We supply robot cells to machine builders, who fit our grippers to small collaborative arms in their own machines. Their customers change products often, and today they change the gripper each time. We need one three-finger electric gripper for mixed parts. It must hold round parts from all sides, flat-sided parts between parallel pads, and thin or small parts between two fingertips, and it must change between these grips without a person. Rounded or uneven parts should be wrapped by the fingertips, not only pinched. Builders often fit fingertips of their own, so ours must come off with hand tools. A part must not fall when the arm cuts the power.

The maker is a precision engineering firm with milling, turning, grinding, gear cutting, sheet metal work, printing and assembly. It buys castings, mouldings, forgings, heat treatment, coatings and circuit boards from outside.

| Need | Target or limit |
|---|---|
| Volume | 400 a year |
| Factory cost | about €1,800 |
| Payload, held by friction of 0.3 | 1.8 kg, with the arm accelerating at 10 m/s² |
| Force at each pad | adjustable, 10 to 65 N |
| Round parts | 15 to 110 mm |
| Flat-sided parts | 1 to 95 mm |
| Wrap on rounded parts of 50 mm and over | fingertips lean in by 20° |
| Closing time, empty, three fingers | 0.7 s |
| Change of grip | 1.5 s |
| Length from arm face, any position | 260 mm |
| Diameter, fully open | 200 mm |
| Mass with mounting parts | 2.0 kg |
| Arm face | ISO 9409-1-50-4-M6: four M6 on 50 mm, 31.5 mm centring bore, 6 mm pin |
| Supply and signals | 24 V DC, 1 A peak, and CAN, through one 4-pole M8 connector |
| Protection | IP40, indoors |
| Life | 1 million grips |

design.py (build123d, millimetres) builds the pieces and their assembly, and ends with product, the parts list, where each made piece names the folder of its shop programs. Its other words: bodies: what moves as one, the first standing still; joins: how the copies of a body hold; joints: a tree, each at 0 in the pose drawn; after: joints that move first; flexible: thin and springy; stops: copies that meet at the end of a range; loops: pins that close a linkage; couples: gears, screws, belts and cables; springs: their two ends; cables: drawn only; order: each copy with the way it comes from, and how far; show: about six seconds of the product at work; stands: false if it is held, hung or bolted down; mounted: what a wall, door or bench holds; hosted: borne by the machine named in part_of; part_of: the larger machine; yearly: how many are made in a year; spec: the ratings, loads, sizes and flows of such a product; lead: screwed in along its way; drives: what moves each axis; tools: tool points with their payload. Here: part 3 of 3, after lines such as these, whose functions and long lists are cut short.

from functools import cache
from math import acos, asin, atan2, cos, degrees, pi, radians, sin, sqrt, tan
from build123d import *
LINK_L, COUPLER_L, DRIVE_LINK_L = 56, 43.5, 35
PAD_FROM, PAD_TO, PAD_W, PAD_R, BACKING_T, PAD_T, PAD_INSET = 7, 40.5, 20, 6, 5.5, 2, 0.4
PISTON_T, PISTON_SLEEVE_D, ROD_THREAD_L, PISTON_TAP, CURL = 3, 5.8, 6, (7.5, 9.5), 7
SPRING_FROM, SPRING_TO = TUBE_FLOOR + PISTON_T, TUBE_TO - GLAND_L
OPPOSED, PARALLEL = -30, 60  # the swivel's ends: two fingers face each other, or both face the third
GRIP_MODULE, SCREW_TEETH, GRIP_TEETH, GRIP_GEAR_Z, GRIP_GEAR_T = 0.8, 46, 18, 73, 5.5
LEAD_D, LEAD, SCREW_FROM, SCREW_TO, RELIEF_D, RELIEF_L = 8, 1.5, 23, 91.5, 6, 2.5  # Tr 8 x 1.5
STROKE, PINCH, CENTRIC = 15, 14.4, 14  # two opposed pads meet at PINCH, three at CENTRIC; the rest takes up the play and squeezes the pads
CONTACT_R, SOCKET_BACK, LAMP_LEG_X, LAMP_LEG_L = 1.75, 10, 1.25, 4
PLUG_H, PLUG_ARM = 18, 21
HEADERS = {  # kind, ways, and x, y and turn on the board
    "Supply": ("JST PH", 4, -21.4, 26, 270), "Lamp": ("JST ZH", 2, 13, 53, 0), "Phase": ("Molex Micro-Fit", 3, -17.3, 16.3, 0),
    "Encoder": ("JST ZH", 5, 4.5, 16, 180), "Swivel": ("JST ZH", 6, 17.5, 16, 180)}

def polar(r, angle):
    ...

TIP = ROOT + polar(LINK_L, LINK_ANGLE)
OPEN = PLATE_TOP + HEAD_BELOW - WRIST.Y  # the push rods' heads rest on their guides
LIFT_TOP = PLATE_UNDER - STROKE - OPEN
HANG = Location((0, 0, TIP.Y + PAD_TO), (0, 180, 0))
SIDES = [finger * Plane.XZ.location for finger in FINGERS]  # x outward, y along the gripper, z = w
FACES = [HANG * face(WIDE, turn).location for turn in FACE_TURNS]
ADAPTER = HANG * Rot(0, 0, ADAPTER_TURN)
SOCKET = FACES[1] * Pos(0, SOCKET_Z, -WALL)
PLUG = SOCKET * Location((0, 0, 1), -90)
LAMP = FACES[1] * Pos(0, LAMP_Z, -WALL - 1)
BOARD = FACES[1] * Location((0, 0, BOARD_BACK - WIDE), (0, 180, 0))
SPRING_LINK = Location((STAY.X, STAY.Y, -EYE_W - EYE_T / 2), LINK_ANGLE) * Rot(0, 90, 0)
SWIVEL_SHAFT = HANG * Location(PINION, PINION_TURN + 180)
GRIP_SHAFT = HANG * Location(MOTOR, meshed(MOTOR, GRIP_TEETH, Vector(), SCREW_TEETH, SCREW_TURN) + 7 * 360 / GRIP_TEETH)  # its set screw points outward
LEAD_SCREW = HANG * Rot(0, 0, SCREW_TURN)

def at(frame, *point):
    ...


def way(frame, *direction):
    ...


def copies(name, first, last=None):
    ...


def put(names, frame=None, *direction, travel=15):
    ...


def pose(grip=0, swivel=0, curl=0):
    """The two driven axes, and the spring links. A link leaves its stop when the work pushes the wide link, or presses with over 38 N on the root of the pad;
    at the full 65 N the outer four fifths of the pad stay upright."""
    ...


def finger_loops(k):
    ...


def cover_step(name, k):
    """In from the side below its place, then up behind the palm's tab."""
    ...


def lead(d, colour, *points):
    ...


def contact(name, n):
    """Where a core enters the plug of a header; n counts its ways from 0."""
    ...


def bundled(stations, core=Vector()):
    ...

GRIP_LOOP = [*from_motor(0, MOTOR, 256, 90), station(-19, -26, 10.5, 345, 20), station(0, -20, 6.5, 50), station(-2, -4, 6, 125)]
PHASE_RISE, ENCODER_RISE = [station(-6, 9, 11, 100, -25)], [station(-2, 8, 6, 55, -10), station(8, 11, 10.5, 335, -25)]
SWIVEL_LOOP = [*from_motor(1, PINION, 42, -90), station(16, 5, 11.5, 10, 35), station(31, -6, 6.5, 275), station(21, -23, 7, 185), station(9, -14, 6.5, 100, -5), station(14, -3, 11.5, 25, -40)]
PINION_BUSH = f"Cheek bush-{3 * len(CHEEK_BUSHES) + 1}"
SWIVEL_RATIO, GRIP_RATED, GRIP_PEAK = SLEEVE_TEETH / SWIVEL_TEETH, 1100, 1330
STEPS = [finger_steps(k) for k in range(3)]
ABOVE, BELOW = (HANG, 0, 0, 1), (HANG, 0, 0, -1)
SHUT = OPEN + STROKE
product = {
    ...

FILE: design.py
    "loops": [loop for k in range(3) for loop in finger_loops(k)],

    "couples": [
        {"follows": "screw", "drive": "grip", "ratio": -360 / LEAD, "between": ["Lead screw-1", "Lead nut-1"]},
        {"follows": "grip shaft", "drive": "screw", "ratio": -SCREW_TEETH / GRIP_TEETH, "between": ["Grip pinion-1", "Screw gear-1"]},
        {"follows": "swivel shaft", "drive": "swivel", "ratio": -SWIVEL_RATIO, "between": ["Swivel pinion-1", "Swivel sleeve-1"]},
        {"follows": "idler", "drive": "swivel shaft", "ratio": -1, "between": ["Idler-1", "Swivel pinion-1"]},
        {"follows": "counter swivel", "drive": "idler", "ratio": -1 / SWIVEL_RATIO, "between": ["Swivel sleeve-2", "Idler-1"]},
    ],
    "stops": [
        {"joint": "grip", "at": OPEN, "between": ["Push rod-1", "Guide bush-1"]}, {"joint": "grip", "at": SHUT, "between": ["Lift plate-1", "Drive plate-1"]},
        *({"joint": "swivel", "at": end, "between": ["Swivel sleeve-1", "Stop pin-1"]} for end in (OPPOSED, PARALLEL)),
        *({"joint": f"curl {n}", "at": end, "between": [f"Piston-{n}", f"{other}-{n}"]} for n in (1, 2, 3) for end, other in ((0, "Spring tube"), (CURL, "Gland nut"))),
    ],
    "springs": [{"copy": f"Link spring-{k + 1}", "from": [f"rod {k + 1}", at(s * SPRING_LINK, 0, 0, SPRING_FROM)], "to": [f"tube {k + 1}", at(s * SPRING_LINK, 0, 0, SPRING_TO)]} for k, s in enumerate(SIDES)],
    # Grip: 0.35 N m x 46/18 on a greased Tr 8 x 1.5 screw, 30 % in all at a friction of 0.14, gives 1100 N, at peak 1330 N. 65 N at each pad asks 570 N when open and 1030 N when shut,
    # with the friction of pins and guides. The thread's 3.8 degrees lock from a friction of 0.064. Unloaded, 800 rpm at the screw close the fingers in 0.7 s.
    # Swivel: 0.3 N m x 62/20, at 15 rpm.
    "drives": [{"joint": "grip", "by": ["Grip motor-1", "Grip motor shaft-1"], "rated": GRIP_RATED, "peak": GRIP_PEAK, "speed": 20},
               {"joint": "swivel", "by": ["Swivel motor-1", "Swivel motor shaft-1"], "rated": 0.9, "peak": 1.3, "speed": 90}],
    "tools": [{"on": f"Pad-{k + 1}", "at": at(s, TIP.X - BACKING_T - PAD_T, TIP.Y + (PAD_FROM + PAD_TO) / 2, 0), "payload_kg": 1.8 / 3} for k, s in enumerate(SIDES)],
    # Rails: 24 V, 0.5 A and 1 A peak, from the arm's tool port through plug, socket and supply lead (with the CAN pair), fuse F1 and diode D1; 3.3 V, 0.15 A from U4.
    # Grip motor: bridge U2 (8 A), phase lead; 3.7 A rated and 4.5 A peak in its 0.9 ohm, which at standstill is 0.55 and 0.8 A of the rail. U1 keeps the rail under 1 A,
    # so the fingers run fast while they are free and reach full force as they stop. It measures the bus, and brakes into the windings to keep it under 27 V.
    # Its encoder: A, B and the absolute angle, which lets it start under load, to timer inputs of U1, encoder lead.
    # Swivel motor: bridge U3, limited to 0.17 A; its encoder: U1, both in one lead.
    # Lamp: an output of U1, lamp lead. No brake and no stop button: the arm cuts the tool's supply, and the screw holds.
    "cables": [
        lead(4.5, "black", (PLUG, (PLUG_ARM, 0, PLUG_H), (1, 0, 0)), (PLUG, (PLUG_ARM + 14, 0, PLUG_H), (1, 0, 0))),
        *(lead(1.1, colour, (SOCKET, polar(CONTACT_R, 45 + 90 * n) - Vector(0, 0, SOCKET_BACK), (0, 0, -1)), (BOARD, (-9 - 0.6 * n, 26.5 + 1.3 * n, 15.6), (-1, -0.5, 0)), contact("Supply", 3 - n))
          for n, colour in enumerate(("white", "green", "black", "red"))),
        *(lead(0.8, colour, (LAMP, (side * LAMP_LEG_X, 0, -LAMP_LEG_L), (0, -1, -0.1)), (BOARD, (-side * 2, 41, 0.8), (0, 0, 1)), (BOARD, (7 - side, 47, 13.4), (1, 1, 0)), contact("Lamp", n))
          for n, (side, colour) in enumerate(((1, "black"), (-1, "red")))),
        *(lead(1.3, colour, *bundled(GRIP_LOOP, polar(1.35, 30 + 60 * n)), *bundled(PHASE_RISE, Vector(1.5 * (1 - n), 0)), contact("Phase", n)) for n, colour in enumerate(("yellow", "green", "blue"))),
        lead(2, "grey", *bundled(GRIP_LOOP, Vector(0, -0.9)), *bundled(ENCODER_RISE), contact("Encoder", 2)),
        *(lead(0.9, colour, *bundled(SWIVEL_LOOP, polar(1, 120 - 60 * n)), contact("Swivel", n)) for n, colour in enumerate(("red", "black"))),
        lead(1.8, "grey", *bundled(SWIVEL_LOOP, Vector(0, -0.55)), contact("Swivel", 3.5)),
    ],
    "order": [
        *(step for bench, _, _ in STEPS for step in bench),
        {"group": "lift", "steps": [
            put("Lift plate-1"), put(copies("Rod bush", 1, 6)[::2], *BELOW), put(copies("Rod bush", 1, 6)[1::2], *ABOVE),
            put(copies("Guide bush", 4, 7)[::2], *ABOVE), put(copies("Guide bush", 4, 7)[1::2], *BELOW),
            put("Lead nut-1", *BELOW), put(copies("Nut screw", 1, 3), *BELOW)]},
        {"group": "drive", "steps": [
            put("Drive plate-1"), put(copies("Guide bush", 1, 3), *ABOVE), put(copies("Stop pin", 1, 2), *ABOVE),
            put(["Screw bearing outer-2", "Screw bearing inner-2"], *BELOW), put("Lead screw-1", *BELOW, travel=40),
            put("Bearing spacer-1", *ABOVE, travel=30), put(["Screw bearing outer-1", "Screw bearing inner-1"], *ABOVE, travel=30), {**put("@lift", *BELOW, travel=22.5), "lead": LEAD, "at": at(HANG, 0, 0, LIFT_TOP)},
            put(copies("Guide column", 1, 2), *ABOVE, travel=55),
            put(["Grip motor-1", "Grip motor shaft-1"], *BELOW, travel=55), put(copies("Grip motor screw", 1, 4), *ABOVE),
            put(["Swivel motor-1", "Swivel motor shaft-1"], *BELOW, travel=55), put(copies("Swivel motor screw", 1, 2), *ABOVE),
            put("Screw gear-1", *ABOVE, travel=25), put("Lock nut-1", *ABOVE), put("Set screw-1", LEAD_SCREW, 1, 0, 0, travel=6),
            put("Grip pinion-1", *ABOVE), put("Set screw-2", GRIP_SHAFT, 1, 0, 0, travel=6),
            put("Swivel pinion-1", *ABOVE), put("Set screw-3", SWIVEL_SHAFT, 1, 0, 0, travel=6), put(copies("Post", 1, 3), *ABOVE),
            put(["Grip lead clip-1", "Swivel lead clip-1"], *BELOW), put(copies("Lead clip washer", 1, 2), *BELOW), put(copies("Lead clip screw", 1, 2), *BELOW)]},
        {"group": "electrics", "steps": [put("Board-1"), put([f"{name} header-1" for name in HEADERS], BOARD, 0, 0, 1)]},
        {"group": "socket cover", "steps": [
            put("Socket cover-1"), put("Socket-1", SOCKET, 0, 0, -1, travel=30), put("Socket nut-1", SOCKET, 0, 0, 1), put("Lamp-1", SOCKET, 0, 0, -1, travel=30),
            put("@electrics", BOARD, 0, 0, 1, travel=30), put(copies("Board screw", 1, 4), BOARD, 0, 0, 1)]},
        put("Palm-1"),
        *(put([f"Swivel bearing outer-{n}", f"Swivel bearing inner-{n}"], *BELOW) for n in (1, 2)),
        put(copies("Bearing retainer", 1, 2), *BELOW), put(copies("Retainer screw", 1, 8), *BELOW),
        put(copies("Swivel sleeve", 1, 2), *BELOW, travel=25), put(PINION_BUSH, *BELOW), put("Idler-1", *BELOW), put("Idler pin-1", *BELOW),
        # Two rigging rods through the sleeves enter the drive plate first; the swivel motor is jogged until its pinion drops into mesh, and the rods are drawn.
        put("@drive", *BELOW, travel=25), put("Palm screw-1", *ABOVE, travel=40), put(copies("Post screw", 1, 2), *BELOW, travel=40),
        *(step for _, below, _ in STEPS for step in below), *(step for _, _, above in STEPS for step in above),
        # The motors' leads are plugged in while the socket cover stands 40 mm off; their slack then lies in the foot.
        cover_step("Front cover-1", 0), cover_step("Plain cover-1", 2), cover_step("@socket cover", 1),
        *(put(copies("Tab screw", 2 * k + 1, 2 * k + 2), f, 0, 0, 1) for k, f in enumerate(FACES)), put(copies("Cover screw", 1, 2), FACES[0], 0, 0, 1),
        {"group": "foot", "steps": [put("Foot-1"), put("Key pin-4", *BELOW)]},
        put("@foot", *BELOW), *(put(copies("Tab screw", 2 * k + 7, 2 * k + 8), f, 0, 0, 1) for k, f in enumerate(FACES)),
        {"group": "adapter", "steps": [put("Adapter-1"), put(copies("Flange screw", 1, 4), *ABOVE, travel=30)]},
        put("@adapter", *BELOW, travel=20), put(copies("Side screw", 1, 2), ADAPTER, 0, -1, 0), put(copies("Side screw", 3, 4), ADAPTER, 0, 1, 0),
        put("Plug-1", SOCKET, 0, 0, 1),
    ],
    "show": [
        {"move": pose(OPEN + CENTRIC), "seconds": 0.7}, {"move": pose(OPEN), "seconds": 0.7},
        {"move": pose(0, PARALLEL), "seconds": 0.7}, {"move": pose(10, PARALLEL), "seconds": 0.6}, {"move": pose(0, PARALLEL), "seconds": 0.6},
        {"move": pose(0, OPPOSED), "seconds": 1}, {"move": pose(OPEN + PINCH, OPPOSED), "seconds": 0.7}, {"move": pose(6, OPPOSED), "seconds": 0.4},
        {"move": pose(9, OPPOSED, 5), "seconds": 0.4}, {"move": pose(), "seconds": 0.6},
    ],
    "stands": False, "mounted": ["Adapter-1", *copies("Flange screw", 1, 4)], "part_of": "robot arm",
    "spec": {"grams": 1680 + 115, "volts": 24, "watts": 24,
             "ip": 40,
             "mates": [["Adapter-1", "PCD 50"]],
             "work": [{"drive": "grip", "by": "motor", "out": "root 1", "travel": 69, "newtons": 3 * 65 * LINK_L, "rated": GRIP_RATED}],  # N mm: all three fingers, taken at one root
             "loads": [{"on": f"Pad-{k + 1}", "newtons": 65, "way": way(s, 1, 0, 0)} for k, s in enumerate(SIDES)]},
}
